**Background**

A chain of model-flying shops wants its own ready-built 5-inch FPV freestyle quadcopter. Its customers are hobby pilots and small film crews. They fly outdoors in dry weather, over grass, gravel and concrete, and they crash often. The chain expects to sell 3,000 a year and repairs them behind the counter, from a small stock of spares.

**Goals**

- Fly on a 6S pack, 22.2 V nominal (25.2 V full), weighing 220 g, with an XT60 plug.
- Give 16 N of thrust at each rotor at full throttle. Full throttle comes in bursts of a few seconds, always in flight.
- Hold the pack in manoeuvres of eight times its weight.
- Carry an action camera of up to 160 g above the nose.
- Let the pilot set the flight camera by hand, anywhere from level to 40 degrees up.
- Let a shop assistant change a damaged arm with hand tools, without taking out the electronics.

**Constraints**

- Mass ready to fly, without pack and action camera: 445 g.
- With propellers and antennas on, but no pack or action camera, it fits a case compartment of 330 x 330 x 100 mm.
- Build cost no more than 260 euros, for a shelf price near 450 euros.
- Electronics mount on the standard 30.5 mm square M3 pattern, motors on four M3 screws on a 16 mm circle, propellers on a 5 mm stud.
- Chosen video set: transmitter 44 x 37.8 x 14.4 mm with two antenna outlets; camera 20.1 mm wide, with two M2 side screws 7 mm apart on each side; two screw-on antennas 61 mm long.
- Chosen radio receiver: 18 x 11 x 3.3 mm, with a T-shaped antenna 148 mm wide.
- The action camera's soft holder has two fingers, made for 3.2 mm gaps and an M3 cross screw.

The designer's answer:

**What the aircraft has to carry**

Three loads matter in flight. Each rotor lifts 16 N at the end of its arm. The pack pulls or pushes with 0.22 kg x 9.81 x 8 = 17 N. The action camera adds 0.16 x 9.81 x 8 = 13 N at the nose. Crashes are harder than any of these and can't be bounded, so there I aim for cheap, quick repair.

**Where the rotors go**

The propellers are 129.5 mm across. A square layout with motors 139 mm apart both ways leaves 9.5 mm between discs, but its discs reach to within 4.8 mm of the centre line and would cut the body. A square of 166 mm clears the body and still fits the case. Its motors, though, stand 117 mm from the centre instead of 110 mm, and with the same clamp and section the arm loses over a quarter of its stiffness. I take 170 mm across and 139 mm along. At 166 mm across, the blade tips would pass 2.2 mm from the top plate's front corners, almost level with the plate, and a blade that strikes the plate throws splinters. At 170 mm the gap is 4.2 mm, and 300 mm over the discs still fits the case.

The video transmitter could sit on top of the electronics, but it would lift the roof by its own 14.4 mm. It goes in the tail, behind the stack. The antennas go behind it. Upright they would reach about 105 mm above the floor, over the limit, so they lean back and apart and end at 89 mm. They stick out 14 mm behind the rear discs, which the case allows.

**A frame that can be repaired**

A one-piece cross would be lighter and need fewer screws, but one cracked arm would scrap it. I clamp four separate arms, 5.5 mm thick, between a 2.5 mm bottom plate and a 3 mm middle plate. Both faces of an arm are alike, so one shape turned over serves all four corners and the shop stocks one spare. The root is forked round its stack screw. With its two screws out from below, and the clamp at the stack screw eased, the arm draws out sideways.

Carbon laminate costs several times as much as aluminium plate, and our shop routes and anodises aluminium but stocks no carbon. But arms and flat plates fill 57 cm³. In 7075-T6, at 2.8 g/cm³, they would weigh 159 g; in carbon, at 1.6 g/cm³, they weigh 91 g. The mass limit can't spare those 68 g, so I take carbon and we buy the sheet in. To save more, I cut windows in the lower plates and a trough into both faces of each arm, leaving a 1 mm web. Laminate can't flow round a clinch nut, so the outer arm screws end in knurled nuts that broach their holes. The weakest section is the trough's inner end, 60 mm from the motor: 16 N x 60 mm over a section modulus of about 41 mm³ gives 23 MPa. With half the fibres along the arm I reckon with 400 MPa in bending, so the arm breaks at roughly 270 N; a bending trial has to confirm that.

Eight round standoffs, turned from 6061, carry the 2 mm top plate. The four round the stack stand on the middle plate and are 20 mm long. The four at nose and tail stand on the bottom plate and are 28.5 mm. Arms and plates are routed from black laminate.

**Motors for 16 N on six cells**

For 16 N through this disc the ideal power is 16^1.5 / √(2 x 1.2 x 0.0132) = 360 W. If the propeller reaches 60 % of ideal, the shaft gives 600 W, which at 30,000 rpm is 0.19 N m. A 2207 stator wound for 1800 rpm per volt gives 5.3 mN m per ampere, so 0.20 N m at its 38 A peak. The margin is thin. A slower 1300 winding wouldn't reach 30,000 rpm at 22.2 V even unloaded. Each controller channel is rated 50 A. Drive is direct.

The stators, magnets and bearings are bought. We turn the base and bell from 7075, the magnet ring from free-cutting steel and the shaft from hardened stainless steel. Two 684 bearings carry the shaft. Thrust pulls the shaft up, and an M2.5 screw, washer and damping ring pass it to the lower bearing, which seats against a shoulder in the base. In the screw, 16 N over 3.4 mm² is 5 MPa. With that screw out, the rotor lifts off for cleaning.

The three-blade propellers are injection moulded in polycarbonate, in two hands, and held by M5 lock nuts.

**Soft parts where it hits the ground**

Arm guards with feet, chin bumper, video cradle, antenna mounts and action camera base are TPU. At 3,000 aircraft a year, moulds pay and printing hours don't. Two of each motor's four screws hold the guard; the other two bear on the bare arm, so the motor's clamp doesn't depend on soft plastic. The cradle, the antenna mount and the T antenna's holder grip the standoffs and need no screws.

The flight camera hangs between two side plates tabbed into top and bottom plates. Its screws pass through soft inserts. The lower one runs in an arc about the upper one, from 0 to 45 degrees, and friction holds the angle. The action camera base has three prongs with 3.2 mm gaps. Its four screws run through flanged aluminium sleeves that stand on the top plate. Clamped straight on TPU, which creeps, they would work loose, and a loose base could drop the action camera on someone. The sleeves' necks are 0.1 mm shorter than the soft ears are thick, so the flanges squeeze the ears.

**Boards and wiring**

The speed controller sits at the bottom of the stack on insulating bushes. The flight controller floats above it on silicone grommets, and the 6.4 mm between the boards passes the 4.2 mm battery leads. These run over the video unit and are tied to the antenna mount, so a pull on the plug doesn't reach the solder. A 470 uF capacitor sits across the battery pads. Three phase wires run along each arm under a glued, extruded cover. An eight-wire lead joins the boards, and a six-wire lead feeds the video unit.

**Building it and opening it again**

The stack screws stand in the bottom plate and act as dowels for arms and middle plate. Then come the arm screws, standoffs and chin bumper, the motors with their guards, the speed controller and its soldering, the flight controller, the video unit, the antennas and the camera. The top plate closes the body. The action camera base, with its sleeves pressed in, a rubber pad and the strap follow, and the propellers go on last. To change an arm, one unscrews the motor, which stays on its wires, lifts the glued cover, takes out the two arm screws and eases the stack nut.

**Against the brief**

- 6S pack: the plug fits, and the 35 V capacitor bears the full 25.2 V. The plug's heating is to be tested.
- Thrust of 16 N: to be tested on a stand; the torque sum leaves about 5 %, on a guessed 60 % and before the motor's own drag. If the thrust falls short, the propeller or the winding has to change.
- Mass of 445 g: missed. The drawn pieces come to 435 g, the wires to about 16 g and the parts on the two boards to about 12 g. That makes 463 g, 4 % over, even with the carbon frame. How to save the last 18 g has to be worked out, first in the steel screws (38 g) and the flux rings (39 g), and the first aircraft has to be weighed.
- Case compartment of 330 x 330 x 100 mm: met, at 300 x 283 x 89 mm over discs and antennas.
- Pack held at 17 N: not shown. The strap sits 28.5 mm ahead of the pad's middle, so a pack centred there levers on the pad's front end and pulls the strap with about 50 N. A second strap further back, which adds about 5 g to the mass above, has to be worked out, then tested.
- Action camera of 160 g: the hinge fits; its grip at 13 N is to be tested.
- Camera tilt: the inserts allow 0 to 45 degrees. Whether the camera's lead reaches at full tilt, and whether friction holds the angle, is to be tested.
- Arm change: to be tested, because the stack nut has to be eased under the board.
- Standard patterns: met, with stack holes 30.5 mm apart, motor screws on a 16 mm circle and a 5 mm stud.
- Video set and receiver: met. The cradle takes 44 x 37.8 x 14.4 mm, the camera plates stand 20.1 mm apart with screws 7 mm apart, and the receiver's pocket is 18.2 x 11.2 x 3.3 mm.
- Cost: not costed. The single arm shape and moulded soft parts serve it; carbon doesn't, and has to be costed first.

I know of five more weak spots. The XT60 plug is rated for 60 A, while four motors at 38 A can draw about 150 A in a burst, so its heating has to be measured. The flight controller is set to hold the current to 60 A once a burst has lasted as long as that test proves safe. The speed controller has no heat sink and relies on the air of flight, so it must not hold full throttle on the bench; a temperature limit, still to be set in it, must lower the power as it gets hot, but never stop a motor in flight. The rotors aren't balanced after assembly, so vibration needs checking and a balancing step has to be planned. The screws of the arm guards and the chin bumper bear on TPU, which creeps, and need retightening; they have to get sleeves like the action camera base's. And an arm that takes more than about 270 N cracks instead of bending.

The model that follows doesn't yet have the saving of the last 18 g, the second strap, the sleeves for arm guards and chin bumper or the balancing step, and I hold back its release for these and for the plug's burst time.

design.py (build123d, millimetres) builds the pieces and their assembly, and ends with product, the parts list, where each made piece names the folder of its shop programs. Its other words: bodies: what moves as one, the first standing still; joins: how the copies of a body hold; joints: a tree, each at 0 in the pose drawn; holds_by: the pair that keeps a setting, or hand, or load; flexible: thin and springy; stops: copies that meet at the end of a range; cables: drawn only; order: each copy with the way it comes from, and how far; show: about six seconds of the product at work; in_place: wound, tied or threaded where it sits; carries: the load of its use; yearly: how many are made in a year; spec: the ratings, loads, sizes and flows of such a product; drives: what moves each axis; tools: tool points with their payload; balances: it walks, flies, swims or balances. Part 1 of 2:

FILE: design.py
"""Five-inch FPV freestyle quadcopter, 6S, with digital video. The nose points to -y, the aircraft's left is +x."""
import functools
import math

from build123d import *


# Windows and pockets in hidden faces save weight
MOTOR_X, MOTOR_Y = 85, 69.5  # the blade tips pass 4.2 from the top plate
ARM_ANGLE = math.degrees(math.atan2(MOTOR_Y, MOTOR_X))
BOTTOM_T, ARM_T, MIDDLE_T, TOP_T, CHEEK_T = 2.5, 5.5, 3, 2, 2.5
POST_D, POST_SHORT, POST_THREAD = 5, 20, 7
POST_LONG = POST_SHORT + MIDDLE_T + ARM_T
BOTTOM_Z = 5
ARM_Z = BOTTOM_Z + BOTTOM_T
MIDDLE_Z = ARM_Z + ARM_T
DECK_Z = MIDDLE_Z + MIDDLE_T
TOP_Z = DECK_Z + POST_SHORT
ROOF_Z = TOP_Z + TOP_T
EDGE_BREAK, LEAD_IN = 0.4, 0.3
M3_CLEAR = 3.2
NOSE_POST, MID_POST, TAIL_POST = (12.5, -65), (12.5, 28.5), (12.8, 87)
BODY_HALF, DECK_HALF = 16.2, 14
STACK = 30.5  # standard M3 flight stack pattern
WING_END, WING_SCREW = 43.5, 36  # along the arm
ROOT_X, FORK_W = 11.5, 3.3
ARM_WEB, TROUGH = 1, [(49.5, 3.2), (90.5, 3.7)]  # along the arm, half width; under the wire cover
ROOT_WINDOW = [(24.8, -3.5, 1.6), (31, -3.5, 1.6), (31, 6, 1.6), (24.8, 10.5, 1.6)]  # along and across the arm
BOTTOM_WINDOWS = [(8.5, -41, -28), (9, -25, -11), (9, 11, 33), (12, 36, 57.5), (12, 60.5, 82)]  # half width, from y, to y
MIDDLE_WINDOWS = [(8.5, -29, -14), (11, -11, 11), (8.5, 14, 27)]
PILOT_D, PILOT_H, PILOT_PLAY = 10.8, 0.8, 0.1  # the motor's spigot in the arm
PRESS_NUT_D, PRESS_NUT_H, PRESS_NUT_SHANK, PRESS_NUT_SEAT = 6.3, 1.5, 4.2, 6.5
MOTOR_PCD = 16  # standard 16 x 16 motor foot, four M3
LAMP_D, LAMP_T, LAMP_WINDOW, LAMP_FLAT, LAMP_SEAT, LAMP_PLAY = 16, 1, 12, 7, 0.5, 0.1
LAMP_Z = ARM_Z - LAMP_SEAT
TAB_Y, TAB_W, TAB_PLAY, TAB_RELIEF = -44, 8, 0.1, 1.1
PAD_T, PAD_HALF, PAD_LENGTH, PAD_PITCH, PAD_GROOVE = 2, 13.7, 87, 1.8, 0.3
STRAP_W, STRAP_T, BUCKLE_X, BUCKLE_L, BUCKLE_WIRE = 20, 1.2, 7.5, 7, 1.5
BUCKLE_Z = ROOF_Z + PAD_T + STRAP_T + BUCKLE_WIRE / 2 + 0.05
SLOT_IN, SLOT_OUT = 2.7, 8
SLOT_ROWS = [(7.5, 15), (19.5, 38)]  # from the battery pad's middle, both ways
END_SLOT = (41.5, 48.5)
COVER_FROM, COVER_LENGTH, COVER_W, COVER_TOP, COVER_H, COVER_WALL = 47.5, 44, 9.6, 6.6, 3.8, 1

GUARD_WALL, GUARD_FLOOR, GUARD_FROM, GUARD_SEAT = 1.3, 2, 98.5, 6
CHIN_WALL, CHIN_FLOOR, CHIN_BACK = 1.6, 1.5, -60
SLEEVE_R, SOFT_GRIP = 4.4, 0.08  # the standoffs' knurl adds about 0.2 to the grip
BARB, SOFT_PLAY, DIPOLE_GRIP, DIPOLE_MOUTH = 0.7, 0.2, 0.3, 3.6
VIDEO_W, VIDEO_L, VIDEO_H, VIDEO_Y = 37.8, 44, 14.4, 36  # boxed digital air unit
CRADLE_WALL, CRADLE_RAIL, CRADLE_EAR, CATCH_W = 1.6, 15, 6, 12
CRADLE_WINDOW = (40, 70.5, 13, 21.5)  # y from, y to, z from, z to
VIDEO_Z = ARM_Z + CRADLE_WALL
HOOD_APEX, HOOD_PITCH, HOOD_SPLAY, HOOD_H, HOOD_T = (0, 102, 45.2), 42.5, 14.5, 11, 2.5
HOOD_HALF, HOOD_LEG, HOOD_FOOT = 14.8, 3.2, 93
SHUT_LEAN = 5  # of faces along which the mould's halves shut on each other
SMA_X, SMA_HOLE, SMA_D, SMA_FLATS, SMA_HEX_H = 6.7, 6.5, 6.35, 8, 1.8  # RP-SMA bulkhead socket, 1/4-36
TRAY_FROM, TRAY_TO, TRAY_H, TRAY_SLEEVE = 55, 75.5, 4.5, 5.5
TIE_Y, TIE_HALF, TIE_W, TIE_T, TIE_HEAD = 60, 7.5, 2.5, 1, (5, 4.7, 3.6)
RECEIVER, RECEIVER_Y, HOOK_L, HOOK_WINDOW = (18, 11, 3.3), 68, 4, 4.6
TIE_Z, LEAD_Z = TOP_Z - TIE_T - SOFT_PLAY, TOP_Z - TRAY_H - 2.1
DIPOLE_Y, DIPOLE_Z, DIPOLE_D, HOLDER_IN, HOLDER_OUT, HOLDER_H = 101, 13, 4.8, 12.5, 17, 11.5
HINGE_Y, HINGE_Z, PRONG_R, PRONG_T, PRONG_GAP, HINGE_HALF = -47, 47.6, 6.5, 2.8, 3.2, 9.6
EAR_T, PLINTH_H = 1.7, 4.4
BASE_NECK_D, BASE_NECK_H, BASE_FLANGE_D, BASE_FLANGE_T = 4.6, 1.6, 7, 0.6  # the neck is shorter than the ear, so that the flange squeezes it
HINGE_CAP_D, HINGE_CAP_T, HINGE_NUT_D, HINGE_SPIGOT_D, HINGE_SPIGOT_L, HINGE_SINK = 10, 1.3, 11, 7, 3, 6.72
HINGE_NUT_FLATS, HINGE_NUT_GRIP = 6.5, 0.2
SERRATIONS, SERRATION_FROM, SERRATION_DEPTH = 18, 3.4, 0.25

# ---- Flight camera
CAMERA_W, CAMERA_H, CAMERA_SCREWS, CAMERA_TILT = 20.1, 21.1, 7, 20
CAMERA_PIVOT = (-51.8, 25.4)  # y, z of the upper side screw
CAMERA_FACE, CAMERA_BACK, LENS_FRONT, LENS_D = 4.2, 13.9, 13.5, 14.2
TILT_RANGE = (0, 45)
INSERT_SIZE, INSERT_LEAN = (8.4, 13), 27

# ---- Motor 2207, 12 slots, 14 poles
FOOT_T, LUG_R, HUB_R = 3.5, 2.7, 6.2
TUBE_D, TUBE_TOP, STATOR_SEAT_D, TUBE_WAIST = 10.5, 14.6, 12, 7.8
BEARING_BORE, BEARING_D, BEARING_W, LOWER_BEARING = 4, 9, 4, 3.4  # 684ZZ, C3
STATOR_D, STATOR_H, STATOR_Z, SLOTS, POLES = 22, 7, 7, 12, 14
AIR_GAP, MAGNET_T, MAGNET_ARC, NOTCH_ARC = 0.15, 1.7, 20, 20.4
BELL_D, SKIRT_Z, RIM_Z, RING_TOP, PROP_SEAT = 28.5, 5.3, 14.2, 16.8, 19.7
COMB_Z, NOTCH_Z = RIM_Z - 1.2, RIM_Z + 0.2  # the bell's teeth reach down between the magnets; its notches stay clear of their ends
RING_BORE = STATOR_D + 2 * (AIR_GAP + MAGNET_T) + 0.1  # the wall behind the magnets carries their flux at under 1.7 T
SKIRT_BORE, SKIRT_LEAD = 26.6, 1.5  # the skirt opens in a cone that leads the magnets in
RIM_D, RIM_BORE, LIP_D, WEB_Z, SEAT_D = 25.2, 22.5, 26.2, 16.4, 12
WINDOWS, SPOKE_W, WINDOW_IN, WINDOW_OUT, LEDGE_OUT, LEDGE_Z, WINDOW_R = 15, 0.8, 6.7, 10.5, 12.1, 16.9, 0.8
SHAFT_END, COLLAR_D, STUD_D, THREAD_FROM, SHAFT_TOP, SHAFT_BORE = 2.6, 5.6, 5, 24.5, 33.8, 2.5
SHAFT_TAP, SHAFT_TAP_DEPTH, SHAFT_BORE_FROM = 2.5, 6, 13
PRESS, RIM_PRESS = 0.03, 0.07  # ground shaft in the reamed bell, turned bell in the bored flux ring
JOURNAL_D = BEARING_BORE - 0.008  # g5: it slides in the bearings, so that the damping ring preloads them and the bell lifts off by hand
WASHER_T, GLUE_GAP, BEARING_SEAT = 0.5, 0.04, BEARING_D - 0.01  # N7

# ---- Propeller 5.1 x 4 inch, three blades
PROP_D, PROP_HUB_D, PROP_HUB_H, PROP_BORE, HUB_DRAFT = 129.5, 12.6, 6.8, 5.03, 0.07
BLADE_ROWS = [  # radius, leading edge y, trailing edge y, leading edge z, trailing edge z, greatest thickness, thickness ahead of the tail
    (3.5, 3.2, -2.6, 4.2, 1.9, 3.5, 2.2), (7, 4.2, -3.7, 4.9, 1.5, 3.2, 1.7), (10.5, 5.4, -4.6, 5.6, 1.1, 2.8, 1.3), (14, 6.2, -5.3, 6.0, 0.9, 2.4, 1.0),
    (17.5, 6.7, -5.6, 6.1, 0.8, 2.1, 0.9), (24.5, 7.0, -5.8, 6.1, 0.8, 1.7, 0.9), (31.5, 6.9, -5.5, 5.9, 0.9, 1.5, 0.9), (38.5, 6.4, -5.0, 5.6, 1.2, 1.35, 0.9),
    (45.5, 5.8, -4.5, 5.2, 1.6, 1.25, 0.9), (52.5, 5.2, -4.1, 4.8, 1.9, 1.2, 0.9), (57, 4.7, -3.9, 4.5, 2.1, 1.15, 0.9), (60.5, 3.8, -3.7, 4.2, 2.2, 1.1, 0.9),
    (63, 2.0, -3.5, 3.7, 2.3, 1.05, 0.9), (PROP_D / 2 - 0.1, -0.8, -3.2, 3.0, 2.4, 1.0, 0.9)]
BLADE_CAMBER, ROOT_R = 0.14, 1
TAIL_LENGTH, TAIL_END = 1.4, 0.35  # polycarbonate fills no wide thin wall here, so the taper to the 0.3 trailing edge is short
# Rotor: side of x, side of y, hand (1 turns anticlockwise seen from above), angle of one blade
ROTORS = {"front left": (1, -1, 1, 59.5), "front right": (-1, -1, -1, 5.5), "rear right": (-1, 1, 1, 2), "rear left": (1, 1, -1, 62)}

BOARD_T, ESC_Z, FC_Z, FC_SIZE, BOARD_HOLE = 1.6, 20.4, 28.4, 36, 4
NUT_H, GROMMET_D, GROMMET_LIP = 2.4, 6.2, 0.5
ESC_QUARTER = [(18.3, 10.5, 2), (21.7, 14.3, 1), (21.7, 18, 2), (17.7, 22, 2)]
ESC_RELIEF = [(4.8, 22, 1), (3.7, 20.9, 1)]  # for the capacitor's legs
PHASE_PADS = [(20.1, 15.9), (18.7, 18.7), (15.8, 20.3)]
BATTERY_PAD, BATTERY_SLOT, LEAD_D = (3.3, 17.2), (3.3, 4), 4.2
ESC_SOCKET_Y, FC_SOCKET_Y, LAMP_SOCKET_X, VIDEO_SOCKET_X, RADIO_SOCKET_X, USB_Y = -18.6, 14.6, 6.5, 2, -7, -5.5
CAN_D, CAN_L, CAN_Y, CAN_LEGS, LEG_D = 10, 12.5, 22.5, 5, 0.6
CAN_Z, CAN_REACH = DECK_Z + CAN_D / 2, 3.2
PLUG_AT, PLUG_LEAN = (0.5, 93.9, 54.6), (-16, 5, 0)
PIN_X, PIN_D = 3.6, 3.5  # XT60 standard


def outline(points):
    """A flat shape from its corners (x, y) or (x, y, radius)."""
    if sum(a[0] * b[1] - a[1] * b[0] for a, b in zip(points, points[1:] + points[:1])) < 0:
        points = points[::-1]
    with BuildSketch() as shape:
        Polygon(*[p[:2] for p in points], align=None)
        for x, y, *radius in points:
            if radius and radius[0]:
                fillet(shape.vertices().sort_by_distance((x, y, 0))[0], radius[0])
    return shape.sketch


def both_sides(half):
    """The corners of a shape that is symmetric about x = 0, from those of its +x half."""
    return half + [(-p[0], *p[1:]) for p in half[::-1] if p[0]]


def fore(points):
    return [(p[0], -p[1], *p[2:]) for p in points[::-1]]


def pair(x, y):
    return [(x, y), (-x, y)]


def four(x, y):
    return [(x, y), (-x, y), (-x, -y), (x, -y)]


def on_arm(along, across=0, *radius):
    """A point of the rear left arm; across counts toward the aircraft's side."""
    c, s = math.cos(math.radians(ARM_ANGLE)), math.sin(math.radians(ARM_ANGLE))
    return (along * c + across * s, along * s - across * c, *radius)


def turned(profile):
    """The half section (radius, z) of a round piece, ready to revolve."""
    return Plane.XZ * outline(profile)


def rod(d, z0, z1):
    return turned([(0, z0), (d / 2, z0), (d / 2, z1), (0, z1)])


def ring(bore, d, z0, z1):
    return turned([(bore / 2, z0), (d / 2, z0), (d / 2, z1), (bore / 2, z1)])


UP = (Align.CENTER, Align.CENTER, Align.MIN)
MOTOR_HOLES = [(MOTOR_X + x * MOTOR_PCD / 2, MOTOR_Y + y * MOTOR_PCD / 2) for x, y in ((1, 0), (0, 1), (-1, 0), (0, -1))]
WING_HOLES, STACK_HOLES, MID_HOLES = four(*on_arm(WING_SCREW)), four(STACK / 2, STACK / 2), four(*MID_POST)
END_HOLES = pair(*NOSE_POST) + pair(*TAIL_POST)
CHEEK_X = CAMERA_W / 2
WING = [on_arm(WING_END, 6.7, 5), on_arm(WING_END, -8.4, 5)]
WAIST = (10.6, 0, 11)
POST_LOBE = [on_arm(31.5, -8.8, 4), (14.5, 33, 3.5)]
NOSE = [(0, -69.9, 2), (8.4, -66.2, 2.2), (10.8, -68.7, 2), (BODY_HALF, -68.7, 3.5)]


# ---------------------------------------------------------------- frame
def arm_outline():
    # The roots of a front and a rear arm meet at the waist
    return outline([(ROOT_X, 0.1), (16.7, 0.1), (16.7, 5.15, 9.5), on_arm(96, 6, 8), (91.5, 58.3, 11), (98.6, 71, 11), (91.2, 80.5, 7), (91.9, 90.4, 1),
                    (78, 82, 26), on_arm(97, -6.4, 8), *POST_LOBE, (8.3, 32.5, 3), (8.3, 25, 3), (ROOT_X, 21.5, 3)])


def trough_outline():
    """Along x. It widens outward while the arm narrows, and leaves rails that taper with the bending moment."""
    (near, narrow), (far, wide) = TROUGH
    return outline([(near, -narrow, 2.5), (far, -wide, 2.5), (far, wide, 2.5), (near, narrow, 2.5)])


def rims(plate, d):
    """The edges of a plate's holes of that diameter, on both faces."""
    return plate.edges().filter_by(GeomType.CIRCLE).filter_by(lambda e: e.is_closed and abs(e.radius - d / 2) < 1e-4)


def make_arm():
    """Along x. Both faces are alike, so that one piece serves all four corners."""
    along = Rot(0, 0, -ARM_ANGLE)
    with BuildPart() as arm:
        with BuildSketch():
            add(along * arm_outline())
            with Locations(along * Pos(*STACK_HOLES[0])):  # forked, so that an arm draws out sideways past the stack screw
                Circle(FORK_W / 2, mode=Mode.SUBTRACT)
                Rectangle(STACK, FORK_W, align=(Align.MAX, Align.CENTER), mode=Mode.SUBTRACT)
            with Locations(along * Pos(ROOT_X - 0.7, STACK / 2) * Rot(0, 0, 45)):
                Rectangle(4.2, 4.2, mode=Mode.SUBTRACT)  # the fork's lead-in
        extrude(amount=ARM_T)
        chamfer(arm.edges().group_by(Axis.Z)[0] + arm.edges().group_by(Axis.Z)[-1], EDGE_BREAK)
        with Locations(*[along * Pos(x, y) for x, y in (*MOTOR_HOLES, WING_HOLES[0], MID_POST)]):
            Hole(M3_CLEAR / 2)
        with Locations(along * Pos(MOTOR_X, MOTOR_Y)):
            Hole(PILOT_D / 2)
        chamfer(rims(arm, M3_CLEAR) + rims(arm, PILOT_D), LEAD_IN)
        extrude(outline(ROOT_WINDOW), ARM_T, mode=Mode.SUBTRACT)
        for floor, way in (((ARM_T - ARM_WEB) / 2, -1), ((ARM_T + ARM_WEB) / 2, 1)):
            extrude(Pos(0, 0, floor) * trough_outline(), way * ARM_T, mode=Mode.SUBTRACT)
    return arm.part


def tab_slots():
    """Slots for the camera plates' tabs, with drilled reliefs in their corners."""
    wide, long = CHEEK_T + TAB_PLAY, TAB_W + TAB_PLAY
    with BuildSketch() as slots:
        with Locations(*pair(CHEEK_X + CHEEK_T / 2, TAB_Y)):
            Rectangle(wide, long)
            with GridLocations(wide - 0.7, long - 0.7, 2, 2):
                Circle(TAB_RELIEF / 2)
    return slots.sketch


def window(half, near, far):
    """A lightening window on the centre line."""
    return outline(both_sides([(half, near, 3), (half, far, 3)]))


def lamp_outline(grow=0.0):
    """Round, with a flat that turns its socket to the front."""
    with BuildSketch() as shape:
        Circle(LAMP_D / 2 + grow)
        with Locations((0, LAMP_FLAT + grow)):
            Rectangle(LAMP_D, LAMP_D, align=(Align.CENTER, Align.MIN), mode=Mode.SUBTRACT)
        fillet(shape.vertices(), 2 + grow)
    return shape.sketch


def make_bottom_plate():
    side = [*WING, (BODY_HALF, 24.6, 4)]
    tail = [(BODY_HALF + 0.3, 90.7, 3.5), (9, 90.7, 2), (6, 88, 3)]
    with BuildPart() as plate:
        extrude(outline(both_sides(NOSE + fore(side) + [WAIST] + side + tail)), BOTTOM_T)
        chamfer(plate.edges().group_by(Axis.Z)[0] + plate.edges().group_by(Axis.Z)[-1], EDGE_BREAK)
        extrude(outline(both_sides([(0, -64, 1.6), (7, -61.3, 1.6), (7, -58, 1.6), (4.5, -56, 1.6), (4.5, -47, 2), (0, -44.5, 2)])), BOTTOM_T, mode=Mode.SUBTRACT)
        for size in BOTTOM_WINDOWS:
            extrude(window(*size), BOTTOM_T, mode=Mode.SUBTRACT)
        extrude(tab_slots(), BOTTOM_T, mode=Mode.SUBTRACT)
        with Locations(*WING_HOLES, *STACK_HOLES, *MID_HOLES, *END_HOLES):
            Hole(M3_CLEAR / 2)
        chamfer(rims(plate, M3_CLEAR), LEAD_IN)
        Hole(LAMP_WINDOW / 2)
        extrude(Pos(0, 0, BOTTOM_T) * lamp_outline(LAMP_PLAY), -LAMP_SEAT, mode=Mode.SUBTRACT)
    return plate.part


def make_middle_plate():
    with BuildPart() as plate:
        extrude(outline(both_sides(fore(WING + POST_LOBE) + [WAIST] + WING + POST_LOBE)), MIDDLE_T)
        chamfer(plate.edges().group_by(Axis.Z)[0] + plate.edges().group_by(Axis.Z)[-1], EDGE_BREAK)
        with Locations(*STACK_HOLES, *MID_HOLES):
            Hole(M3_CLEAR / 2)
        chamfer(rims(plate, M3_CLEAR), LEAD_IN)
        with Locations(*[(x, y, MIDDLE_T) for x, y in WING_HOLES]):
            CounterBoreHole(PRESS_NUT_SHANK / 2, PRESS_NUT_SEAT / 2, PRESS_NUT_H)
        for size in MIDDLE_WINDOWS:
            extrude(window(*size), MIDDLE_T, mode=Mode.SUBTRACT)
    return plate.part


def roof_slots(rows):
    """Slots with pointed ends, in pairs on both sides of the middle standoffs."""
    with BuildSketch() as slots:
        for near, far in rows:
            for sx, sy in four(1, 1):
                corners = [(SLOT_IN, near + 0.8), (SLOT_IN + 1.8, near), (SLOT_OUT, near + 1.8), (SLOT_OUT, far - 1.8), (SLOT_IN + 1.8, far), (SLOT_IN, far - 0.8)]
                add(outline([(sx * x, MID_POST[1] + sy * y, 0.8) for x, y in corners]))
    return slots.sketch


def make_top_plate():
    nose = [(7.5, -57, 1.5), (8.8, -68.7, 3), (BODY_HALF, -68.7, 3.5), (BODY_HALF, -26, 3), (DECK_HALF, -22.5, 3)]
    lobe = [(DECK_HALF, 23, 3), (16.5, 26.5, 3), (16.5, 30.5, 3), (DECK_HALF, 34, 3)]
    tail = [(DECK_HALF, 82, 2), (16.6, 84.8, 2.5), (16.6, 90.8, 3.5), (10.3, 90.8, 1.5), (8.6, 95, 0.8), (6.4, 95, 0.8), (6.8, 87, 3), (4, 83.6, 3)]
    with BuildPart() as plate:
        extrude(outline(both_sides(nose + lobe + tail)), TOP_T)
        chamfer(plate.edges().group_by(Axis.Z)[-1], EDGE_BREAK)
        extrude(roof_slots(SLOT_ROWS + [END_SLOT]), TOP_T, mode=Mode.SUBTRACT)
        extrude(tab_slots(), TOP_T, mode=Mode.SUBTRACT)
        with Locations(*MID_HOLES, *END_HOLES):
            Hole(M3_CLEAR / 2)
    return plate.part


def below_pivot(reach, tilt):
    """A point (y, z) under the camera's pivot, as it swings with the tilt."""
    return CAMERA_PIVOT[0] - reach * math.sin(math.radians(tilt)), CAMERA_PIVOT[1] - reach * math.cos(math.radians(tilt))


def insert_outline(grow=0.0):
    with BuildSketch() as shape:
        with Locations(below_pivot(CAMERA_SCREWS / 2, CAMERA_TILT)):
            RectangleRounded(INSERT_SIZE[0] + grow, INSERT_SIZE[1] + grow, 1.3, rotation=-INSERT_LEAN)
    return shape.sketch


def make_camera_plate():
    """Drawn flat: x is the aircraft's y, y its z."""
    a, b = TAB_Y - TAB_W / 2, TAB_Y + TAB_W / 2
    bottom = [(-60.3, ARM_Z), (a, ARM_Z), (a, BOTTOM_Z + 0.3, 0.6), (b, BOTTOM_Z + 0.3, 0.6), (b, ARM_Z), (-34, ARM_Z)]
    back = [(-34, 12.5, 3), (-38.3, 18, 6), (-38.3, 26, 6), (-33.5, 33, 3)]
    top = [(-33.5, TOP_Z), (b, TOP_Z), (b, ROOF_Z - 0.1, 0.5), (a, ROOF_Z - 0.1, 0.5), (a, TOP_Z), (-58, TOP_Z)]
    with BuildPart() as plate:
        extrude(outline(bottom + back + top + [(-62.2, 22, 20)]), CHEEK_T)
        with Locations(*[(x, y) for x in (a - 0.5, b + 0.5) for y in (ARM_Z - 0.5, TOP_Z + 0.5)]):
            Hole(0.8)  # reliefs at the tabs' roots
        extrude(insert_outline(), CHEEK_T, mode=Mode.SUBTRACT)
        extrude(outline([(-50.3, 31.2, 0.8), (-43.5, 27.5, 0.8), (-44.3, 34.8, 0.8)]), CHEEK_T, mode=Mode.SUBTRACT)
        extrude(outline([(-48, 11.5, 0.8), (-39.5, 11.5, 0.8), (-44, 19, 0.8)]), CHEEK_T, mode=Mode.SUBTRACT)
    return plate.part


def standoff(length):
    """Knurled outside, M3 in both ends."""
    with BuildPart() as post:
        Cylinder(POST_D / 2, length, align=UP)
        chamfer(post.edges().filter_by(GeomType.CIRCLE), 0.2)
        for z0, z1 in ((0, POST_THREAD), (length - POST_THREAD, length)):
            revolve(rod(3, z0, z1), Axis.Z, mode=Mode.SUBTRACT)
        Hole(1.25)
    return post.part


def make_short_standoff():
    return standoff(POST_SHORT)


def make_long_standoff():
    return standoff(POST_LONG)


COVER_SECTION = both_sides([(COVER_TOP / 2 - 0.4, COVER_H - COVER_WALL), (COVER_W / 2 - COVER_WALL, 1.4), (COVER_W / 2 - COVER_WALL, 0), (COVER_W / 2, 0), (COVER_W / 2, 1.8), (COVER_TOP / 2, COVER_H)])


def make_wire_cover():
    with BuildPart() as cover:
        extrude(Plane.YZ * outline(COVER_SECTION), COVER_LENGTH)
    return cover.part


def make_battery_pad():
    end, shoulder = PAD_LENGTH / 2, PAD_LENGTH / 2 - 6.5
    half = [(PAD_HALF, 4.8, 1), (9, 2.2, 2), (9, -2.2, 2), (PAD_HALF, -4.8, 1), (PAD_HALF, -shoulder, 3), (0, -end - 0.5, 4)]
    with BuildPart() as pad:
        extrude(Pos(0, MID_POST[1]) * outline(both_sides(fore(half[-2:]) + half)), PAD_T)
        extrude(roof_slots(SLOT_ROWS), PAD_T, mode=Mode.SUBTRACT)
        groove = outline([(0, PAD_T - PAD_GROOVE), (2 * PAD_GROOVE, PAD_T + PAD_GROOVE), (-2 * PAD_GROOVE, PAD_T + PAD_GROOVE)])
        for turn in (45, -45):  # diamond tread
            grooves = [Pos(0, MID_POST[1]) * Rot(0, 0, turn) * Pos((k + 0.5) * PAD_PITCH, 0) * Plane.XZ.location * groove.face() for k in range(-21, 21)]
            extrude(grooves, PAD_LENGTH / 2, both=True, mode=Mode.SUBTRACT)
    return pad.part


# ---------------------------------------------------------------- soft parts
def make_left_guard():
    """Round the rear left and the front right arm's tip, with the foot under the motor."""
    base = ARM_Z - GUARD_FLOOR
    with BuildPart() as guard:
        with BuildSketch(Plane.XY.offset(base)):
            add(arm_outline())
            offset(amount=GUARD_WALL)
            add(outline([on_arm(GUARD_FROM, 30), on_arm(140, 30), on_arm(140, -30), on_arm(GUARD_FROM, -30)]), mode=Mode.INTERSECT)
        extrude(amount=MIDDLE_Z - base)
        chamfer(guard.edges().group_by(Axis.Z)[0], 0.6)
        revolve(Pos(MOTOR_X, MOTOR_Y) * turned([(0, 0), (3.5, 0, 4), (6.5, 3.2, 5), (10.4, base), (0, base)]), Axis((MOTOR_X, MOTOR_Y, 0), (0, 0, 1)))
        extrude(Pos(0, 0, ARM_Z) * arm_outline(), ARM_T, mode=Mode.SUBTRACT)
        with Locations(*MOTOR_HOLES):
            Hole(M3_CLEAR / 2)
            Cylinder(3, GUARD_SEAT, align=UP, mode=Mode.SUBTRACT)
        with Locations(*MOTOR_HOLES[::2]):
            Hole(3)  # two screws pass through and clamp the motor on the bare arm; the other two hold the guard
        with Locations((MOTOR_X, MOTOR_Y, 2.5)):
            Cone(2.5, 3.2, ARM_Z - 2.5, align=UP, mode=Mode.SUBTRACT)  # cored out
    return guard.part


def make_right_guard():
    with BuildPart() as guard:
        add(mirror(make_left_guard(), Plane.YZ, mode=Mode.PRIVATE))
    return guard.part


def make_chin_bumper():
    nose = outline(both_sides(NOSE + [(BODY_HALF, -50)]))
    with BuildPart() as chin:
        with BuildSketch(Plane.XY.offset(BOTTOM_Z - CHIN_FLOOR)):
            add(nose)
            offset(amount=CHIN_WALL)
            add(outline(both_sides([(0, -80), (25, -80), (25, CHIN_BACK), (9, CHIN_BACK), (0, -63.5)])), mode=Mode.INTERSECT)
        extrude(amount=CHIN_FLOOR + BOTTOM_T + 0.5)
        extrude(Pos(0, 0, BOTTOM_Z) * nose, 5, mode=Mode.SUBTRACT)
        with Locations(*pair(*NOSE_POST)):
            Hole(M3_CLEAR / 2)
    return chin.part


def cradle_room(beyond=0.0):
    """The video unit's place, open to the rear."""
    return Pos(0, VIDEO_Y, VIDEO_Z) * Box(VIDEO_W, VIDEO_L + 1 + beyond, VIDEO_H, align=(Align.CENTER, Align.MIN, Align.MIN), mode=Mode.PRIVATE)


def cradle_window():
    y0, y1, z0, z1 = CRADLE_WINDOW
    return Plane.YZ * outline([(y0, z0, 1), (y1, z0, 1), (y1, z1, 1), (y0, z1, 1)])


def cradle_ear(side):
    """The underside of a front ear, round a middle standoff."""
    (x, y), front = MID_POST, VIDEO_Y - CRADLE_WALL
    ear = [(x - SLEEVE_R, front), (x - SLEEVE_R, y - SLEEVE_R, 4.3), (x + SLEEVE_R - 1, y - SLEEVE_R, 3.6), (VIDEO_W / 2 + CRADLE_WALL - 1, front)]
    return Pos(0, 0, DECK_Z) * outline([(side * p[0], *p[1:]) for p in ear])


def make_video_cradle():
    half, front, top = VIDEO_W / 2 + CRADLE_WALL, VIDEO_Y - CRADLE_WALL, VIDEO_Z + VIDEO_H + CRADLE_WALL
    (x, y), (tail_x, tail_y), rear = MID_POST, TAIL_POST, VIDEO_Y + VIDEO_L + 1
    with BuildPart() as cradle:
        extrude(Plane.XZ.offset(-front) * outline(both_sides([(half, ARM_Z, 1.5), (half, top, 2)])), front - rear)
        for side in (1, -1):
            extrude(cradle_ear(side), CRADLE_EAR)
            tail = [(tail_x - SLEEVE_R, rear), (tail_x - SLEEVE_R, tail_y + SLEEVE_R, 4.3), (tail_x + SLEEVE_R - 1, tail_y + SLEEVE_R, 3.6), (half - 1.5, rear)]
            extrude(Pos(0, 0, ARM_Z) * outline([(side * p[0], *p[1:]) for p in tail]), CRADLE_WALL)  # the dipole holder stands on these
        add(cradle_room(), mode=Mode.SUBTRACT)
        with Locations((0, 0, DECK_Z + CRADLE_EAR)):
            Box(2 * CRADLE_RAIL, 200, 10, align=UP, mode=Mode.SUBTRACT)
        with Locations((0, front, VIDEO_Z + 3)):
            Box(2 * (x - SLEEVE_R) - 1, 2 * CRADLE_WALL + 1, 20, align=UP, mode=Mode.SUBTRACT)  # way for the leads
        with Locations((0, VIDEO_Y + VIDEO_L / 2, ARM_Z)):
            Box(20, VIDEO_L - 8, CRADLE_WALL, align=UP, mode=Mode.SUBTRACT)  # cooling window
        extrude(cradle_window(), half, both=True, mode=Mode.SUBTRACT)
        back = VIDEO_Y + VIDEO_L + SOFT_PLAY
        catch = [(back, ARM_Z), (back + 2, ARM_Z), (back + 2, VIDEO_Z), (back + 0.6, VIDEO_Z + BARB), (back, VIDEO_Z + BARB)]
        extrude(Plane.YZ * outline(catch), CATCH_W / 2, both=True)  # the floor's rear bar bends away as the unit slides in
        with Locations(*pair(x, y), *pair(tail_x, tail_y)):
            Hole((POST_D - SOFT_GRIP) / 2)
    return cradle.part


HOOD = Plane(HOOD_APEX, (1, 0, 0), (0, -math.sin(math.radians(HOOD_PITCH)), math.cos(math.radians(HOOD_PITCH))))


def antenna_place(side):
    """z runs along the antenna from the outer face of its mount; y is level, so that two of the socket's flats stand upright."""
    face = Plane(HOOD.location * Rot(0, 0, -side * HOOD_SPLAY) * Pos(side * SMA_X, 0, 0) * Rot(-90, 0, 0))
    return Plane(face.origin, face.z_dir.cross(Axis.Z.direction).cross(face.z_dir), face.z_dir).location


def before_hood(z):
    """The room in front of the hood, from that height up, as y and z. The hood's front leans back from its foot."""
    lean, top = math.tan(math.radians(SHUT_LEAN)), TOP_Z + 20
    return Plane.YZ * outline([(TRAY_FROM, z), (HOOD_FOOT + (z - TOP_Z) * lean, z), (HOOD_FOOT + (top - TOP_Z) * lean, top), (TRAY_FROM, top)])


def antenna_mount_blank():
    fall, inner = math.tan(math.radians(HOOD_SPLAY)), (HOOD_T + SMA_HEX_H) / math.cos(math.radians(HOOD_SPLAY))
    leg = HOOD_HALF - HOOD_LEG
    x, y = TAIL_POST
    with BuildPart() as mount:
        arch = [(0, 0, 5), (12.8, -12.8 * fall, 2.5), (HOOD_HALF, -6.5, 5), (HOOD_HALF, -21), (leg, -21), (leg, -inner - leg * fall), (0, -inner)]
        extrude(HOOD * outline(both_sides(arch)), HOOD_H / 2, both=True)
        with Locations(*[antenna_place(side) * Pos(0, 0, -HOOD_T) for side in (1, -1)]):  # channels that keep the sockets' hexagons from turning
            Box(2 * HOOD_H, SMA_FLATS - SOFT_GRIP, SMA_HEX_H + 0.5, align=(Align.CENTER, Align.CENTER, Align.MAX), mode=Mode.SUBTRACT)
        split(bisect_by=Plane.XY.offset(TOP_Z - TRAY_SLEEVE))
        extrude(before_hood(TOP_Z), 20, both=True, mode=Mode.SUBTRACT)  # clear of the top plate and its screws
        extrude(Pos(0, 0, TOP_Z) * outline(both_sides([(13.5, TRAY_FROM, 1.5), (13.5, y), (9.5, y), (8, TRAY_TO, 2)])), -TRAY_H)
        with Locations(*[(px, py, TOP_Z - TRAY_SLEEVE) for px, py in pair(x, y)]):
            Cylinder(SLEEVE_R, TRAY_SLEEVE, align=UP)
            Hole((POST_D - SOFT_GRIP) / 2)
        with Locations((0, RECEIVER_Y, TOP_Z - TRAY_H)):
            Box(RECEIVER[0] + SOFT_PLAY, RECEIVER[1] + SOFT_PLAY, RECEIVER[2], align=UP, mode=Mode.SUBTRACT)
        wall, sole = (RECEIVER[0] + SOFT_PLAY) / 2, TOP_Z - TRAY_H
        for side in (1, -1):  # two hooks under the receiver, moulded through the roof
            hook = [(wall - BARB, sole), (wall - BARB, sole - 0.5), (wall, sole - 1.4), (wall + 1.6, sole - 1.4), (wall + 1.6, sole)]
            extrude(Plane.XZ.offset(-RECEIVER_Y) * outline([(side * px, pz) for px, pz in hook]), HOOK_L / 2, both=True)
            with Locations((side * (wall - BARB), RECEIVER_Y, sole)):
                Box(2 * BARB, HOOK_WINDOW, TRAY_H, align=UP, mode=Mode.SUBTRACT)
        with Locations((0, TIE_Y, TIE_Z)):  # groove and two slots for the battery leads' tie
            Box(2 * TIE_HALF, TIE_W + 0.5, TRAY_H, align=UP, mode=Mode.SUBTRACT)
            with Locations(*pair(TIE_HALF + TIE_T, 0)):
                Box(2 * TIE_T, TIE_W + 0.5, 2 * TRAY_H, mode=Mode.SUBTRACT)
    return mount.part


def make_antenna_mount():
    with BuildPart() as mount:
        add(antenna_mount_blank())
        with Locations(antenna_place(1), antenna_place(-1)):
            Cylinder(SMA_HOLE / 2, 2 * HOOD_T + 0.2, mode=Mode.SUBTRACT)
    return mount.part


def dipole_eye():
    """The room in an eye, as y and z. It is open underneath, so that the dipole snaps in with its lead on"""
    with BuildSketch() as eye:
        Circle((DIPOLE_D - DIPOLE_GRIP) / 2)
        add(outline(both_sides([(DIPOLE_MOUTH / 2, 0), (DIPOLE_MOUTH / 2, -2.2), (DIPOLE_MOUTH / 2 + 1.2, -5.5)])))
    return Pos(DIPOLE_Y, DIPOLE_Z) * eye.sketch


def make_dipole_holder():
    x, y = TAIL_POST
    with BuildPart() as holder:
        with Locations(*[(px, py, VIDEO_Z) for px, py in pair(x, y)]):
            Cylinder(SLEEVE_R, ARM_Z + HOLDER_H - VIDEO_Z, align=UP)
        with Locations((0, y - SLEEVE_R, VIDEO_Z)):
            Box(4 * x, 1.8, HOLDER_H, align=UP, mode=Mode.SUBTRACT)  # flats that pass the pigtail plugs
        with Locations((0, y, VIDEO_Z)):
            Box(2 * x, 3, 2, align=UP)
        with BuildSketch(Plane.YZ.offset(HOLDER_IN), Plane.YZ.offset(-HOLDER_OUT)):
            with Locations((DIPOLE_Y, DIPOLE_Z)):
                Circle(4.8)
                Rectangle(DIPOLE_Y - y, 2 * (DIPOLE_Z - VIDEO_Z), align=(Align.MAX, Align.CENTER))
            add(dipole_eye(), mode=Mode.SUBTRACT)
        extrude(amount=HOLDER_OUT - HOLDER_IN)
        with Locations(*pair(x, y)):
            Hole((POST_D - SOFT_GRIP) / 2)
    return holder.part


def hexagon(flats, z):
    return Pos(0, 0, z) * outline([(flats / math.sqrt(3) * math.cos(k * math.pi / 3), flats / math.sqrt(3) * math.sin(k * math.pi / 3)) for k in range(6)])


def hinge_bore(side, beyond=0.0):
    """The screw's way from the middle outward, and the seat of a cap: round for the washer, a tight hexagon for the nut."""
    seat = HINGE_HALF - HINGE_SPIGOT_L
    with BuildPart(mode=Mode.PRIVATE) as bore:
        Cylinder(M3_CLEAR / 2, seat, align=UP)
        with BuildSketch(Plane.XY.offset(seat)):
            add(hexagon(HINGE_NUT_FLATS - HINGE_NUT_GRIP, 0)) if side > 0 else Circle(HINGE_SPIGOT_D / 2)
        extrude(amount=HINGE_SPIGOT_L + beyond)
    return hinge_place(side) * bore.part


def hinge_place(side):
    return Location((0, HINGE_Y, HINGE_Z), (0, side * 90, 0))


def prong(radius, spread):
    """Round about the hinge, with flanks that spread down to the plinth."""
    with BuildSketch(Plane.YZ) as shape:
        rise = radius / math.sin(math.radians(spread))
        half = (HINGE_Z + rise - ROOF_Z) * math.tan(math.radians(spread))
        add(outline([(HINGE_Y - half, ROOF_Z), (HINGE_Y + half, ROOF_Z), (HINGE_Y, HINGE_Z + rise, radius)]))
    return shape.sketch


def make_action_camera_base():
    x, front, back = NOSE_POST[0], NOSE_POST[1], -MID_POST[1]
    sole = [(7.5, -57.5, 1), (8.8, front - 3.7, 3), (BODY_HALF, front - 3.7, 3.5), (BODY_HALF, front + 3, 3), (13, -55, 4), (13, -39, 4),
            (BODY_HALF, back - 3, 3), (BODY_HALF, back + 3.7, 3.5), (8.8, back + 3.7, 3), (7.5, -36.5, 1)]
    with BuildPart() as base:
        extrude(Pos(0, 0, ROOF_Z) * outline(both_sides(sole)), PLINTH_H)
        ramps = [(front - 5, ROOF_Z + EAR_T), (front + 3.7, ROOF_Z + EAR_T), (-56.5, ROOF_Z + PLINTH_H), (-37.5, ROOF_Z + PLINTH_H),
                 (back - 3.7, ROOF_Z + EAR_T), (back + 5, ROOF_Z + EAR_T), (back + 5, ROOF_Z + 8), (front - 5, ROOF_Z + 8)]
        extrude(Plane.YZ * outline(ramps), 20, both=True, mode=Mode.SUBTRACT)
        for side in (1, -1):  # the side rails fall away outward
            extrude(Plane.XZ * outline([(side * HINGE_HALF, ROOF_Z + 5), (side * HINGE_HALF, ROOF_Z + 3.9), (side * 13.4, ROOF_Z + EAR_T + 0.3), (side * 18, ROOF_Z + EAR_T + 0.3), (side * 18, ROOF_Z + 5)]), 70, mode=Mode.SUBTRACT)
        for edge, way in ((-57.5, 1), (-36.5, -1)):  # the plinth's bevelled ends
            extrude(Plane.YZ * outline([(edge - way, ROOF_Z + PLINTH_H - 2.6), (edge + 2.6 * way, ROOF_Z + PLINTH_H + 1), (edge - way, ROOF_Z + PLINTH_H + 1)]), 7.5, both=True, mode=Mode.SUBTRACT)
        blade = extrude(prong(PRONG_R, 18), PRONG_T / 2, both=True, mode=Mode.PRIVATE)
        with GridLocations(PRONG_T + PRONG_GAP, 0, 3, 1):
            add(blade.chamfer(0.5, None, (blade.edges() - blade.edges().filter_by(Axis.X)).filter_by(lambda e: e.center().Z > ROOF_Z + 1)))
        extrude(prong(PRONG_R - 0.8, 22), HINGE_HALF, both=True)
        with Locations(*[(gx, gy, ROOF_Z + 2) for gx, gy in pair((PRONG_T + PRONG_GAP) / 2, HINGE_Y)]):
            Box(PRONG_GAP, 17, 20, align=UP, mode=Mode.SUBTRACT)
        for side in (1, -1):
            add(hinge_bore(side), mode=Mode.SUBTRACT)
        with Locations(*pair(x, front), *pair(x, back)):
            Hole((BASE_NECK_D - SOFT_GRIP) / 2)
    return base.part


def make_camera_insert():
    """Flat like its plate. The lower screw runs in an arc about the upper one"""
    with BuildPart() as insert:
        with BuildSketch():
            add(insert_outline(SOFT_GRIP))
            with Locations(CAMERA_PIVOT):
                Circle(1.05, mode=Mode.SUBTRACT)
            SlotArc(Edge.make_three_point_arc(*[below_pivot(CAMERA_SCREWS, t) for t in (TILT_RANGE[0], sum(TILT_RANGE) / 2, TILT_RANGE[1])]), 2.1, mode=Mode.SUBTRACT)
        extrude(amount=CHEEK_T)
    return insert.part


def hinge_cap(d, spigot_d):
    r, spigot = d / 2, spigot_d / 2
    return [(spigot - 0.3, 0.2 - HINGE_SPIGOT_L), (spigot, 0.5 - HINGE_SPIGOT_L), (spigot, 0), (r, 0), (r, HINGE_CAP_T - 0.5), (r - 0.5, HINGE_CAP_T)]


WASHER_CAP, NUT_CAP = hinge_cap(HINGE_CAP_D, HINGE_SPIGOT_D - 0.1), hinge_cap(HINGE_NUT_D, HINGE_NUT_FLATS + 0.8)


def make_hinge_washer():
    with BuildPart() as washer:
        revolve(turned([(0, 0.2 - HINGE_SPIGOT_L), *WASHER_CAP, (0, HINGE_CAP_T)]), Axis.Z)
        with Locations((0, 0, HINGE_CAP_T)):
            CounterSinkHole(M3_CLEAR / 2, HINGE_SINK / 2, counter_sink_angle=90)
    return washer.part


def make_hinge_nut():
    with BuildPart() as nut:
        revolve(turned([(0, 0.2 - HINGE_SPIGOT_L), *NUT_CAP, (0, HINGE_CAP_T)]), Axis.Z)
        with BuildSketch():
            Circle(HINGE_NUT_D / 2)
            add(hexagon(HINGE_NUT_FLATS, 0), mode=Mode.SUBTRACT)
        extrude(amount=-HINGE_SPIGOT_L, mode=Mode.SUBTRACT)
        Hole(1.5)
        root, wide = HINGE_CAP_T - SERRATION_DEPTH, 2 * SERRATION_DEPTH
        vee = Plane.YZ.offset(SERRATION_FROM) * outline([(0, root), (wide, root + wide), (-wide, root + wide)])
        extrude([Rot(0, 0, k * 360 / SERRATIONS) * vee.face() for k in range(SERRATIONS)], HINGE_NUT_D / 2, mode=Mode.SUBTRACT)
        with PolarLocations(SERRATION_FROM, SERRATIONS), Locations((0, 0, root)):
            Cone(0, wide, wide, align=UP, mode=Mode.SUBTRACT)
    return nut.part


# ---------------------------------------------------------------- motor and propeller
def foot_outline():
    with BuildSketch() as foot:
        Circle(HUB_R)
        for angle in (0, 90):
            SlotCenterToCenter(MOTOR_PCD, 2 * LUG_R, rotation=angle)
        fillet([v for v in foot.vertices() if abs(math.hypot(v.X, v.Y) - HUB_R) < 0.01], 1.6)
    return foot.sketch


def make_motor_base():
    tube, seat, pilot = (TUBE_D - GLUE_GAP) / 2, BEARING_SEAT / 2, (PILOT_D - PILOT_PLAY) / 2
    lower, upper = LOWER_BEARING + BEARING_W, TUBE_TOP - BEARING_W
    with BuildPart() as base:
        extrude(foot_outline(), FOOT_T)
        revolve(turned([(0, FOOT_T), (STATOR_SEAT_D / 2, FOOT_T), (STATOR_SEAT_D / 2, STATOR_Z), (tube, STATOR_Z), (tube, TUBE_TOP - 0.2), (tube - 0.2, TUBE_TOP), (0, TUBE_TOP)]), Axis.Z)
        revolve(turned([(0, -PILOT_H), (pilot - LEAD_IN, -PILOT_H), (pilot, LEAD_IN - PILOT_H), (pilot, 0), (0, 0)]), Axis.Z)
        revolve(turned([(0, -PILOT_H), (seat + LEAD_IN, -PILOT_H), (seat, LEAD_IN - PILOT_H), (seat, lower), (TUBE_WAIST / 2, lower), (TUBE_WAIST / 2, upper), (seat, upper), (seat, TUBE_TOP - 0.2),
                        (seat + 0.2, TUBE_TOP), (0, TUBE_TOP)]), Axis.Z, mode=Mode.SUBTRACT)
        with PolarLocations(MOTOR_PCD / 2, 4):
            Hole(1.5)
    return base.part


@functools.cache
def make_stator_core():
    with BuildPart() as core:
        with BuildSketch(Plane.XY.offset(STATOR_Z)):
            Circle(STATOR_D / 2)
            Circle(STATOR_D / 2 - 0.7, mode=Mode.SUBTRACT)
            with PolarLocations(STATOR_D / 2, SLOTS, 180 / SLOTS):
                Rectangle(3, 1.3, mode=Mode.SUBTRACT)
            with PolarLocations(8.3, SLOTS):
                Rectangle(4.4, 1.7)
            Circle(6.5)
            Circle(TUBE_D / 2, mode=Mode.SUBTRACT)
        extrude(amount=STATOR_H)
    return core.part

def make_stator_winding():
    """Twelve coils and the ring of links that joins them underneath."""
    z0, z1 = STATOR_Z - 1.6, STATOR_Z + STATOR_H + 1.6
    with BuildPart() as winding:
        coil = Plane.YZ.offset(6.8) * outline([(-1.65, z0, 1.5), (1.65, z0, 1.5), (1.65, z1, 1.5), (-1.65, z1, 1.5)])
        tip = Plane.YZ.offset(9.9) * outline([(-2.3, z0, 2), (2.3, z0, 2), (2.3, z1, 2), (-2.3, z1, 2)])
        one = loft([coil, tip], mode=Mode.PRIVATE) - Pos(8, 0, STATOR_Z) * Box(8, 1.7, STATOR_H, align=UP, mode=Mode.PRIVATE)
        with PolarLocations(0, SLOTS):
            add(one)
        revolve(ring(14.4, 16, z0 + 0.3, z0 + 1.1), Axis.Z)
    return winding.part


RING_SECTION = [(SKIRT_BORE / 2, SKIRT_Z), (BELL_D / 2 - 0.45, SKIRT_Z), (BELL_D / 2, SKIRT_Z + 1.6, 4), (BELL_D / 2, RING_TOP - 1.7, 3), (LIP_D / 2 + 0.1, RING_TOP),
                (RIM_D / 2 + 0.2, RING_TOP), (RIM_D / 2, RING_TOP - 0.2), (RIM_D / 2, RIM_Z), (RING_BORE / 2, RIM_Z), (RING_BORE / 2, SKIRT_Z + SKIRT_LEAD)]


def make_flux_ring():
    with BuildPart() as flux:
        revolve(turned(RING_SECTION), Axis.Z)
    return flux.part


def make_magnet():
    with BuildPart() as magnet:
        revolve(Rot(0, 0, -MAGNET_ARC / 2) * ring(STATOR_D + 2 * AIR_GAP, RING_BORE - 0.06, RIM_Z - STATOR_H - 0.2, RIM_Z), Axis.Z, MAGNET_ARC)
    return magnet.part


def bell_window(reach):
    """One window between two spokes, about the +x axis."""
    half = math.pi / WINDOWS
    width = lambda x: x * math.tan(half) - SPOKE_W / 2 / math.cos(half)
    return outline([(WINDOW_IN, -width(WINDOW_IN), WINDOW_R), (reach, -width(reach), WINDOW_R), (reach, width(reach), WINDOW_R), (WINDOW_IN, width(WINDOW_IN), WINDOW_R)])


BELL_RIM = (RIM_D + RIM_PRESS) / 2
BELL_SECTION = [(STUD_D / 2, WEB_Z), (RIM_BORE / 2, WEB_Z), (RIM_BORE / 2, COMB_Z), (BELL_RIM - LEAD_IN, COMB_Z), (BELL_RIM, NOTCH_Z), (BELL_RIM, RING_TOP), (LIP_D / 2, RING_TOP),
                (LIP_D / 2, RING_TOP + 0.35), (10.4, 18.9, 10), (SEAT_D / 2 + 0.4, PROP_SEAT - 0.4), (SEAT_D / 2, PROP_SEAT), (STUD_D / 2, PROP_SEAT)]


def make_bell():
    with BuildPart() as bell:
        revolve(turned(BELL_SECTION), Axis.Z)
        notch = revolve(Rot(0, 0, -NOTCH_ARC / 2) * ring(STATOR_D, BELL_D, COMB_Z, NOTCH_Z), Axis.Z, NOTCH_ARC, mode=Mode.PRIVATE)
        with PolarLocations(0, POLES):
            add(notch, mode=Mode.SUBTRACT)
        for k in range(WINDOWS):
            turn = Rot(0, 0, k * 360 / WINDOWS)
            extrude(turn * Pos(0, 0, LEDGE_Z) * bell_window(LEDGE_OUT), 4, mode=Mode.SUBTRACT)
            extrude(turn * Pos(0, 0, WEB_Z) * bell_window(WINDOW_OUT), 4, mode=Mode.SUBTRACT)
    return bell.part


def make_shaft():
    journal, seat, stud = JOURNAL_D / 2, (STUD_D + PRESS) / 2, STUD_D / 2
    with BuildPart() as shaft:
        revolve(turned([(0, SHAFT_END), (journal - 0.2, SHAFT_END), (journal, SHAFT_END + 0.2), (journal, TUBE_TOP), (COLLAR_D / 2, TUBE_TOP), (COLLAR_D / 2, WEB_Z), (seat, WEB_Z),
                        (seat, PROP_SEAT - 0.3), (stud, PROP_SEAT - 0.1), (stud, SHAFT_TOP - 0.5), (stud - 0.5, SHAFT_TOP), (0, SHAFT_TOP)]), Axis.Z)
        revolve(rod(SHAFT_BORE, SHAFT_BORE_FROM, SHAFT_TOP), Axis.Z, mode=Mode.SUBTRACT)
        revolve(rod(SHAFT_TAP, SHAFT_END, SHAFT_END + SHAFT_TAP_DEPTH), Axis.Z, mode=Mode.SUBTRACT)
        Hole(2.05 / 2)
    return shaft.part


def blade_line(row, share, face=0):
    """A point of a blade's aerofoil: share 0 is the leading edge, 1 the trailing edge; face 1 is the back, -1 the underside, 0 the camber line."""
    r, y0, y1, z0, z1, thick, edge = row
    camber = BLADE_CAMBER * (y0 - y1) * share * (1 - share)
    taper = 1 - (1 - TAIL_END) * max(0, 1 - (1 - share) * (y0 - y1) / TAIL_LENGTH) ** 2
    depth = math.sqrt(abs(share)) * (2.6 * (thick - 0.55 * edge) * (1 - share) + edge) * taper * math.hypot(1, (z1 - z0) / (y0 - y1))
    return Vector(r, y0 + (y1 - y0) * share, z0 + (z1 - z0) * share + camber + face * depth / 2)


def blade_section(row):
    """From the trailing edge along the underside, round the nose and over the back; a small round closes it."""
    steps = [k / 10 for k in range(-10, 11)]
    points = [blade_line(row, math.sin(1.3 * u) ** 2 / math.sin(1.3) ** 2, math.copysign(1, u)) for u in steps]
    skin = Edge.make_spline(points, parameters=steps)
    tail = Edge.make_spline([points[-1], points[0]], [(skin % t) * 1.3 * TAIL_END * row[-1] for t in (1, 0)], parameters=[0, 1], scale=False)
    return Face(Wire([skin, tail]))


@functools.cache
def make_ccw_propeller():
    with BuildPart() as blade:
        loft([blade_section(row) for row in BLADE_ROWS])
    with BuildPart() as propeller:
        Cone(PROP_HUB_D / 2, PROP_HUB_D / 2 - HUB_DRAFT, PROP_HUB_H, align=UP, rotation=(0, 0, 60))
        with PolarLocations(0, 3):
            add(blade.part)
        roots = [e for e in propeller.edges().filter_by(GeomType.BSPLINE) if abs(math.hypot((e @ 0.5).X, (e @ 0.5).Y) - PROP_HUB_D / 2) < 2 * HUB_DRAFT]
        fillet(roots, ROOT_R)
        Hole(PROP_BORE / 2)
    return propeller.part


def make_cw_propeller():
    with BuildPart() as propeller:
        add(mirror(make_ccw_propeller(), Plane.XZ, mode=Mode.PRIVATE))
    return propeller.part


# ---------------------------------------------------------------- boards
ESC_CORNERS = both_sides(fore(ESC_QUARTER) + ESC_QUARTER + ESC_RELIEF)
FC_QUARTER = [(FC_SIZE / 2 - 0.5, 11, 1), (FC_SIZE / 2 + 0.6, 12.5, 1), (FC_SIZE / 2 + 0.6, FC_SIZE / 2 + 0.6, 3.2), (12.5, FC_SIZE / 2 + 0.6, 1), (11, FC_SIZE / 2, 1)]
FC_CORNERS = both_sides(fore(FC_QUARTER) + FC_QUARTER)


def make_speed_controller():
    with BuildPart() as board:
        extrude(outline(ESC_CORNERS), BOARD_T)
        with Locations(*STACK_HOLES):
            Hole(BOARD_HOLE / 2)  # for the insulating spacers' necks
        with BuildSketch():
            with Locations(*pair(*BATTERY_PAD)):
                SlotOverall(BATTERY_SLOT[1], BATTERY_SLOT[0], rotation=90)  # plated, for the 12 AWG leads
        extrude(amount=BOARD_T, mode=Mode.SUBTRACT)
    return board.part


def make_flight_controller():
    with BuildPart() as board:
        extrude(outline(FC_CORNERS), BOARD_T)
        with Locations(*STACK_HOLES):
            Hole(BOARD_HOLE / 2)
    return board.part


def make_lamp_board():
    with BuildPart() as board:
        extrude(lamp_outline(), LAMP_T)
    return board.part


# ---------------------------------------------------------------- bought parts
def shank(d, length):
    return [(0, -length), (0.38 * d, -length), (d / 2, 0.12 * d - length)]


def button_screw(d, length):
    head, high, key = {3: (5.7, 1.65, 2), 2.5: (4.7, 1.4, 1.5), 2: (3.5, 1.3, 1.3)}[d]
    with BuildPart() as screw:
        revolve(turned([*shank(d, length), (d / 2, 0), (head / 2, 0), (head / 2, 0.2 * high), (0.3 * head, high, 0.35 * head), (0, high)]), Axis.Z)
        extrude(hexagon(key, high), -0.65 * high, mode=Mode.SUBTRACT)
    return screw.part


def make_hinge_screw():
    with BuildPart() as screw:
        revolve(turned([*shank(3, 22), (1.5, 1.5 - HINGE_SINK / 2), (HINGE_SINK / 2, 0), (0, 0)]), Axis.Z)
        extrude(hexagon(2, 0), -1.2, mode=Mode.SUBTRACT)
    return screw.part


def hex_nut(d, flats, high, crown=0.0):
    with BuildPart() as nut:
        extrude(hexagon(flats, 0), high)
        revolve(turned([(0, 0), (flats / 2, 0), (flats * 0.6, flats * 0.06), (flats * 0.6, high - flats * 0.06), (flats / 2, high), (0, high)]), Axis.Z, mode=Mode.INTERSECT)
        if crown:
            revolve(turned([(0, high), (flats * 0.47, high), (flats * 0.47, high + crown, crown * 0.55), (0, high + crown)]), Axis.Z)
        Hole(d / 2)
    return nut.part


def make_propeller_nut():
    with BuildPart() as nut:
        add(hex_nut(STUD_D, 8, 4.7, 1.6))
        revolve(turned([(STUD_D / 2, 0), (5.4, 0), (5.4, 0.6), (3.9, 1.4), (STUD_D / 2, 1.4)]), Axis.Z)
    return nut.part


def sleeve(bore, d, length):
    with BuildPart() as piece:
        revolve(ring(bore, d, 0, length), Axis.Z)
    return piece.part


def make_press_nut():
    with BuildPart() as nut:
        revolve(ring(3, PRESS_NUT_D, 0, PRESS_NUT_H), Axis.Z)
        revolve(ring(3, PRESS_NUT_SHANK, -0.9, 0), Axis.Z)
    return nut.part


def make_base_sleeve():
    """Its neck stands on the top plate and takes the screw's pull; its flange holds the soft ear."""
    with BuildPart() as bush:
        revolve(ring(M3_CLEAR, BASE_NECK_D, 0, BASE_NECK_H), Axis.Z)
        revolve(ring(M3_CLEAR, BASE_FLANGE_D, BASE_NECK_H, BASE_NECK_H + BASE_FLANGE_T), Axis.Z)
    return bush.part


def make_stack_bush():
    """Its neck lines the speed controller's hole, so that the screw can't touch the board."""
    with BuildPart() as bush:
        revolve(ring(M3_CLEAR, 6, DECK_Z + NUT_H, ESC_Z), Axis.Z)
        revolve(ring(M3_CLEAR, BOARD_HOLE - 0.1, ESC_Z, ESC_Z + BOARD_T - 0.1), Axis.Z)
    return bush.part


def make_battery_strap():
    """Round top plate and pad, between the stack screws."""
    top, eye = ROOF_Z + PAD_T, BUCKLE_WIRE / 2 + STRAP_T
    bars = [(BUCKLE_X + side * BUCKLE_L / 2, BUCKLE_Z) for side in (-1, 1)]
    with BuildPart() as strap:
        with BuildSketch(Plane.XZ):
            add(outline(both_sides([(DECK_HALF + STRAP_T, TOP_Z - STRAP_T, STRAP_T), (DECK_HALF + STRAP_T, top + STRAP_T, STRAP_T)])))
            add(outline(both_sides([(DECK_HALF, TOP_Z), (DECK_HALF, top)])), mode=Mode.SUBTRACT)
            with Locations((BUCKLE_X, top)):
                Rectangle(BUCKLE_L, 2 * STRAP_T, align=(Align.CENTER, Align.MIN), mode=Mode.SUBTRACT)
            for (x, z), reach in zip(bars, (-15, 2.5)):  # the hooked end, doubled back, and the sewn end
                slope = x + math.copysign(min(abs(reach), 5) - 0.5, reach)
                add(outline([(x, top), (x, z + eye), (slope, top + 2 * STRAP_T), (x + reach, top + 2 * STRAP_T), (x + reach, top)]))
            with Locations(*bars):
                Circle(eye)
                Circle(BUCKLE_WIRE / 2 + 0.05, mode=Mode.SUBTRACT)
        extrude(amount=STRAP_W / 2, both=True)
    return strap.part


def make_strap_buckle():
    with BuildPart() as buckle:
        loop = outline(both_sides([(BUCKLE_L / 2, y, BUCKLE_WIRE) for y in (-STRAP_W / 2 - BUCKLE_WIRE, STRAP_W / 2 + BUCKLE_WIRE)]))
        sweep(Plane.XZ * Pos(BUCKLE_L / 2, 0) * Face(Wire.make_circle(BUCKLE_WIRE / 2)), loop.wire())
    return buckle.part


def make_cable_tie():
    """Through the antenna mount and round the battery leads, so that a pull on the plug doesn't reach their pads"""
    shoulder, keel = (TIE_HALF, TOP_Z - TRAY_H), (LEAD_D * 0.75, LEAD_Z - LEAD_D / 2)
    lean = math.degrees(math.atan2(shoulder[1] - keel[1], shoulder[0] - keel[0]))
    with BuildPart() as tie:
        with BuildSketch(Plane.XZ.offset(-TIE_Y)):
            loop = add(outline(both_sides([(TIE_HALF, TIE_Z), shoulder, keel])))
            offset(amount=TIE_T)
            add(loop, mode=Mode.SUBTRACT)
        extrude(amount=TIE_W / 2, both=True)
        with Locations(Pos((shoulder[0] + keel[0]) / 2, TIE_Y, (shoulder[1] + keel[1]) / 2) * Rot(0, 180 - lean, 0) * Pos(0.6, 0)):
            Box(*TIE_HEAD, align=UP)
    return tie.part


def make_bearing_outer():
    with BuildPart() as outer:
        revolve(ring(7.6, BEARING_D, 0, BEARING_W), Axis.Z)
        revolve(ring(5.7, 7.6, 0.3, BEARING_W - 0.3), Axis.Z)
        revolve(ring(5.1, 5.7, 1.4, BEARING_W - 1.4), Axis.Z)
    return outer.part


def make_bearing_inner():
    with BuildPart() as inner:
        revolve(ring(BEARING_BORE, 5.6, 0, BEARING_W), Axis.Z)
        revolve(ring(5.06, 5.6, 1.38, BEARING_W - 1.38), Axis.Z, mode=Mode.SUBTRACT)
    return inner.part


def make_o_ring():
    with BuildPart() as seal:
        Torus(2.5, 0.5)
    return seal.part


def make_grommet():
    r, groove, top = GROMMET_D / 2, BOARD_HOLE / 2, FC_Z + BOARD_T
    with BuildPart() as grommet:
        revolve(turned([(1.5, ESC_Z + BOARD_T), (r, ESC_Z + BOARD_T, 0.5), (r, FC_Z), (groove, FC_Z), (groove, top), (r - 0.2, top), (r - 0.2, top + GROMMET_LIP), (1.5, top + GROMMET_LIP)]), Axis.Z)
    return grommet.part
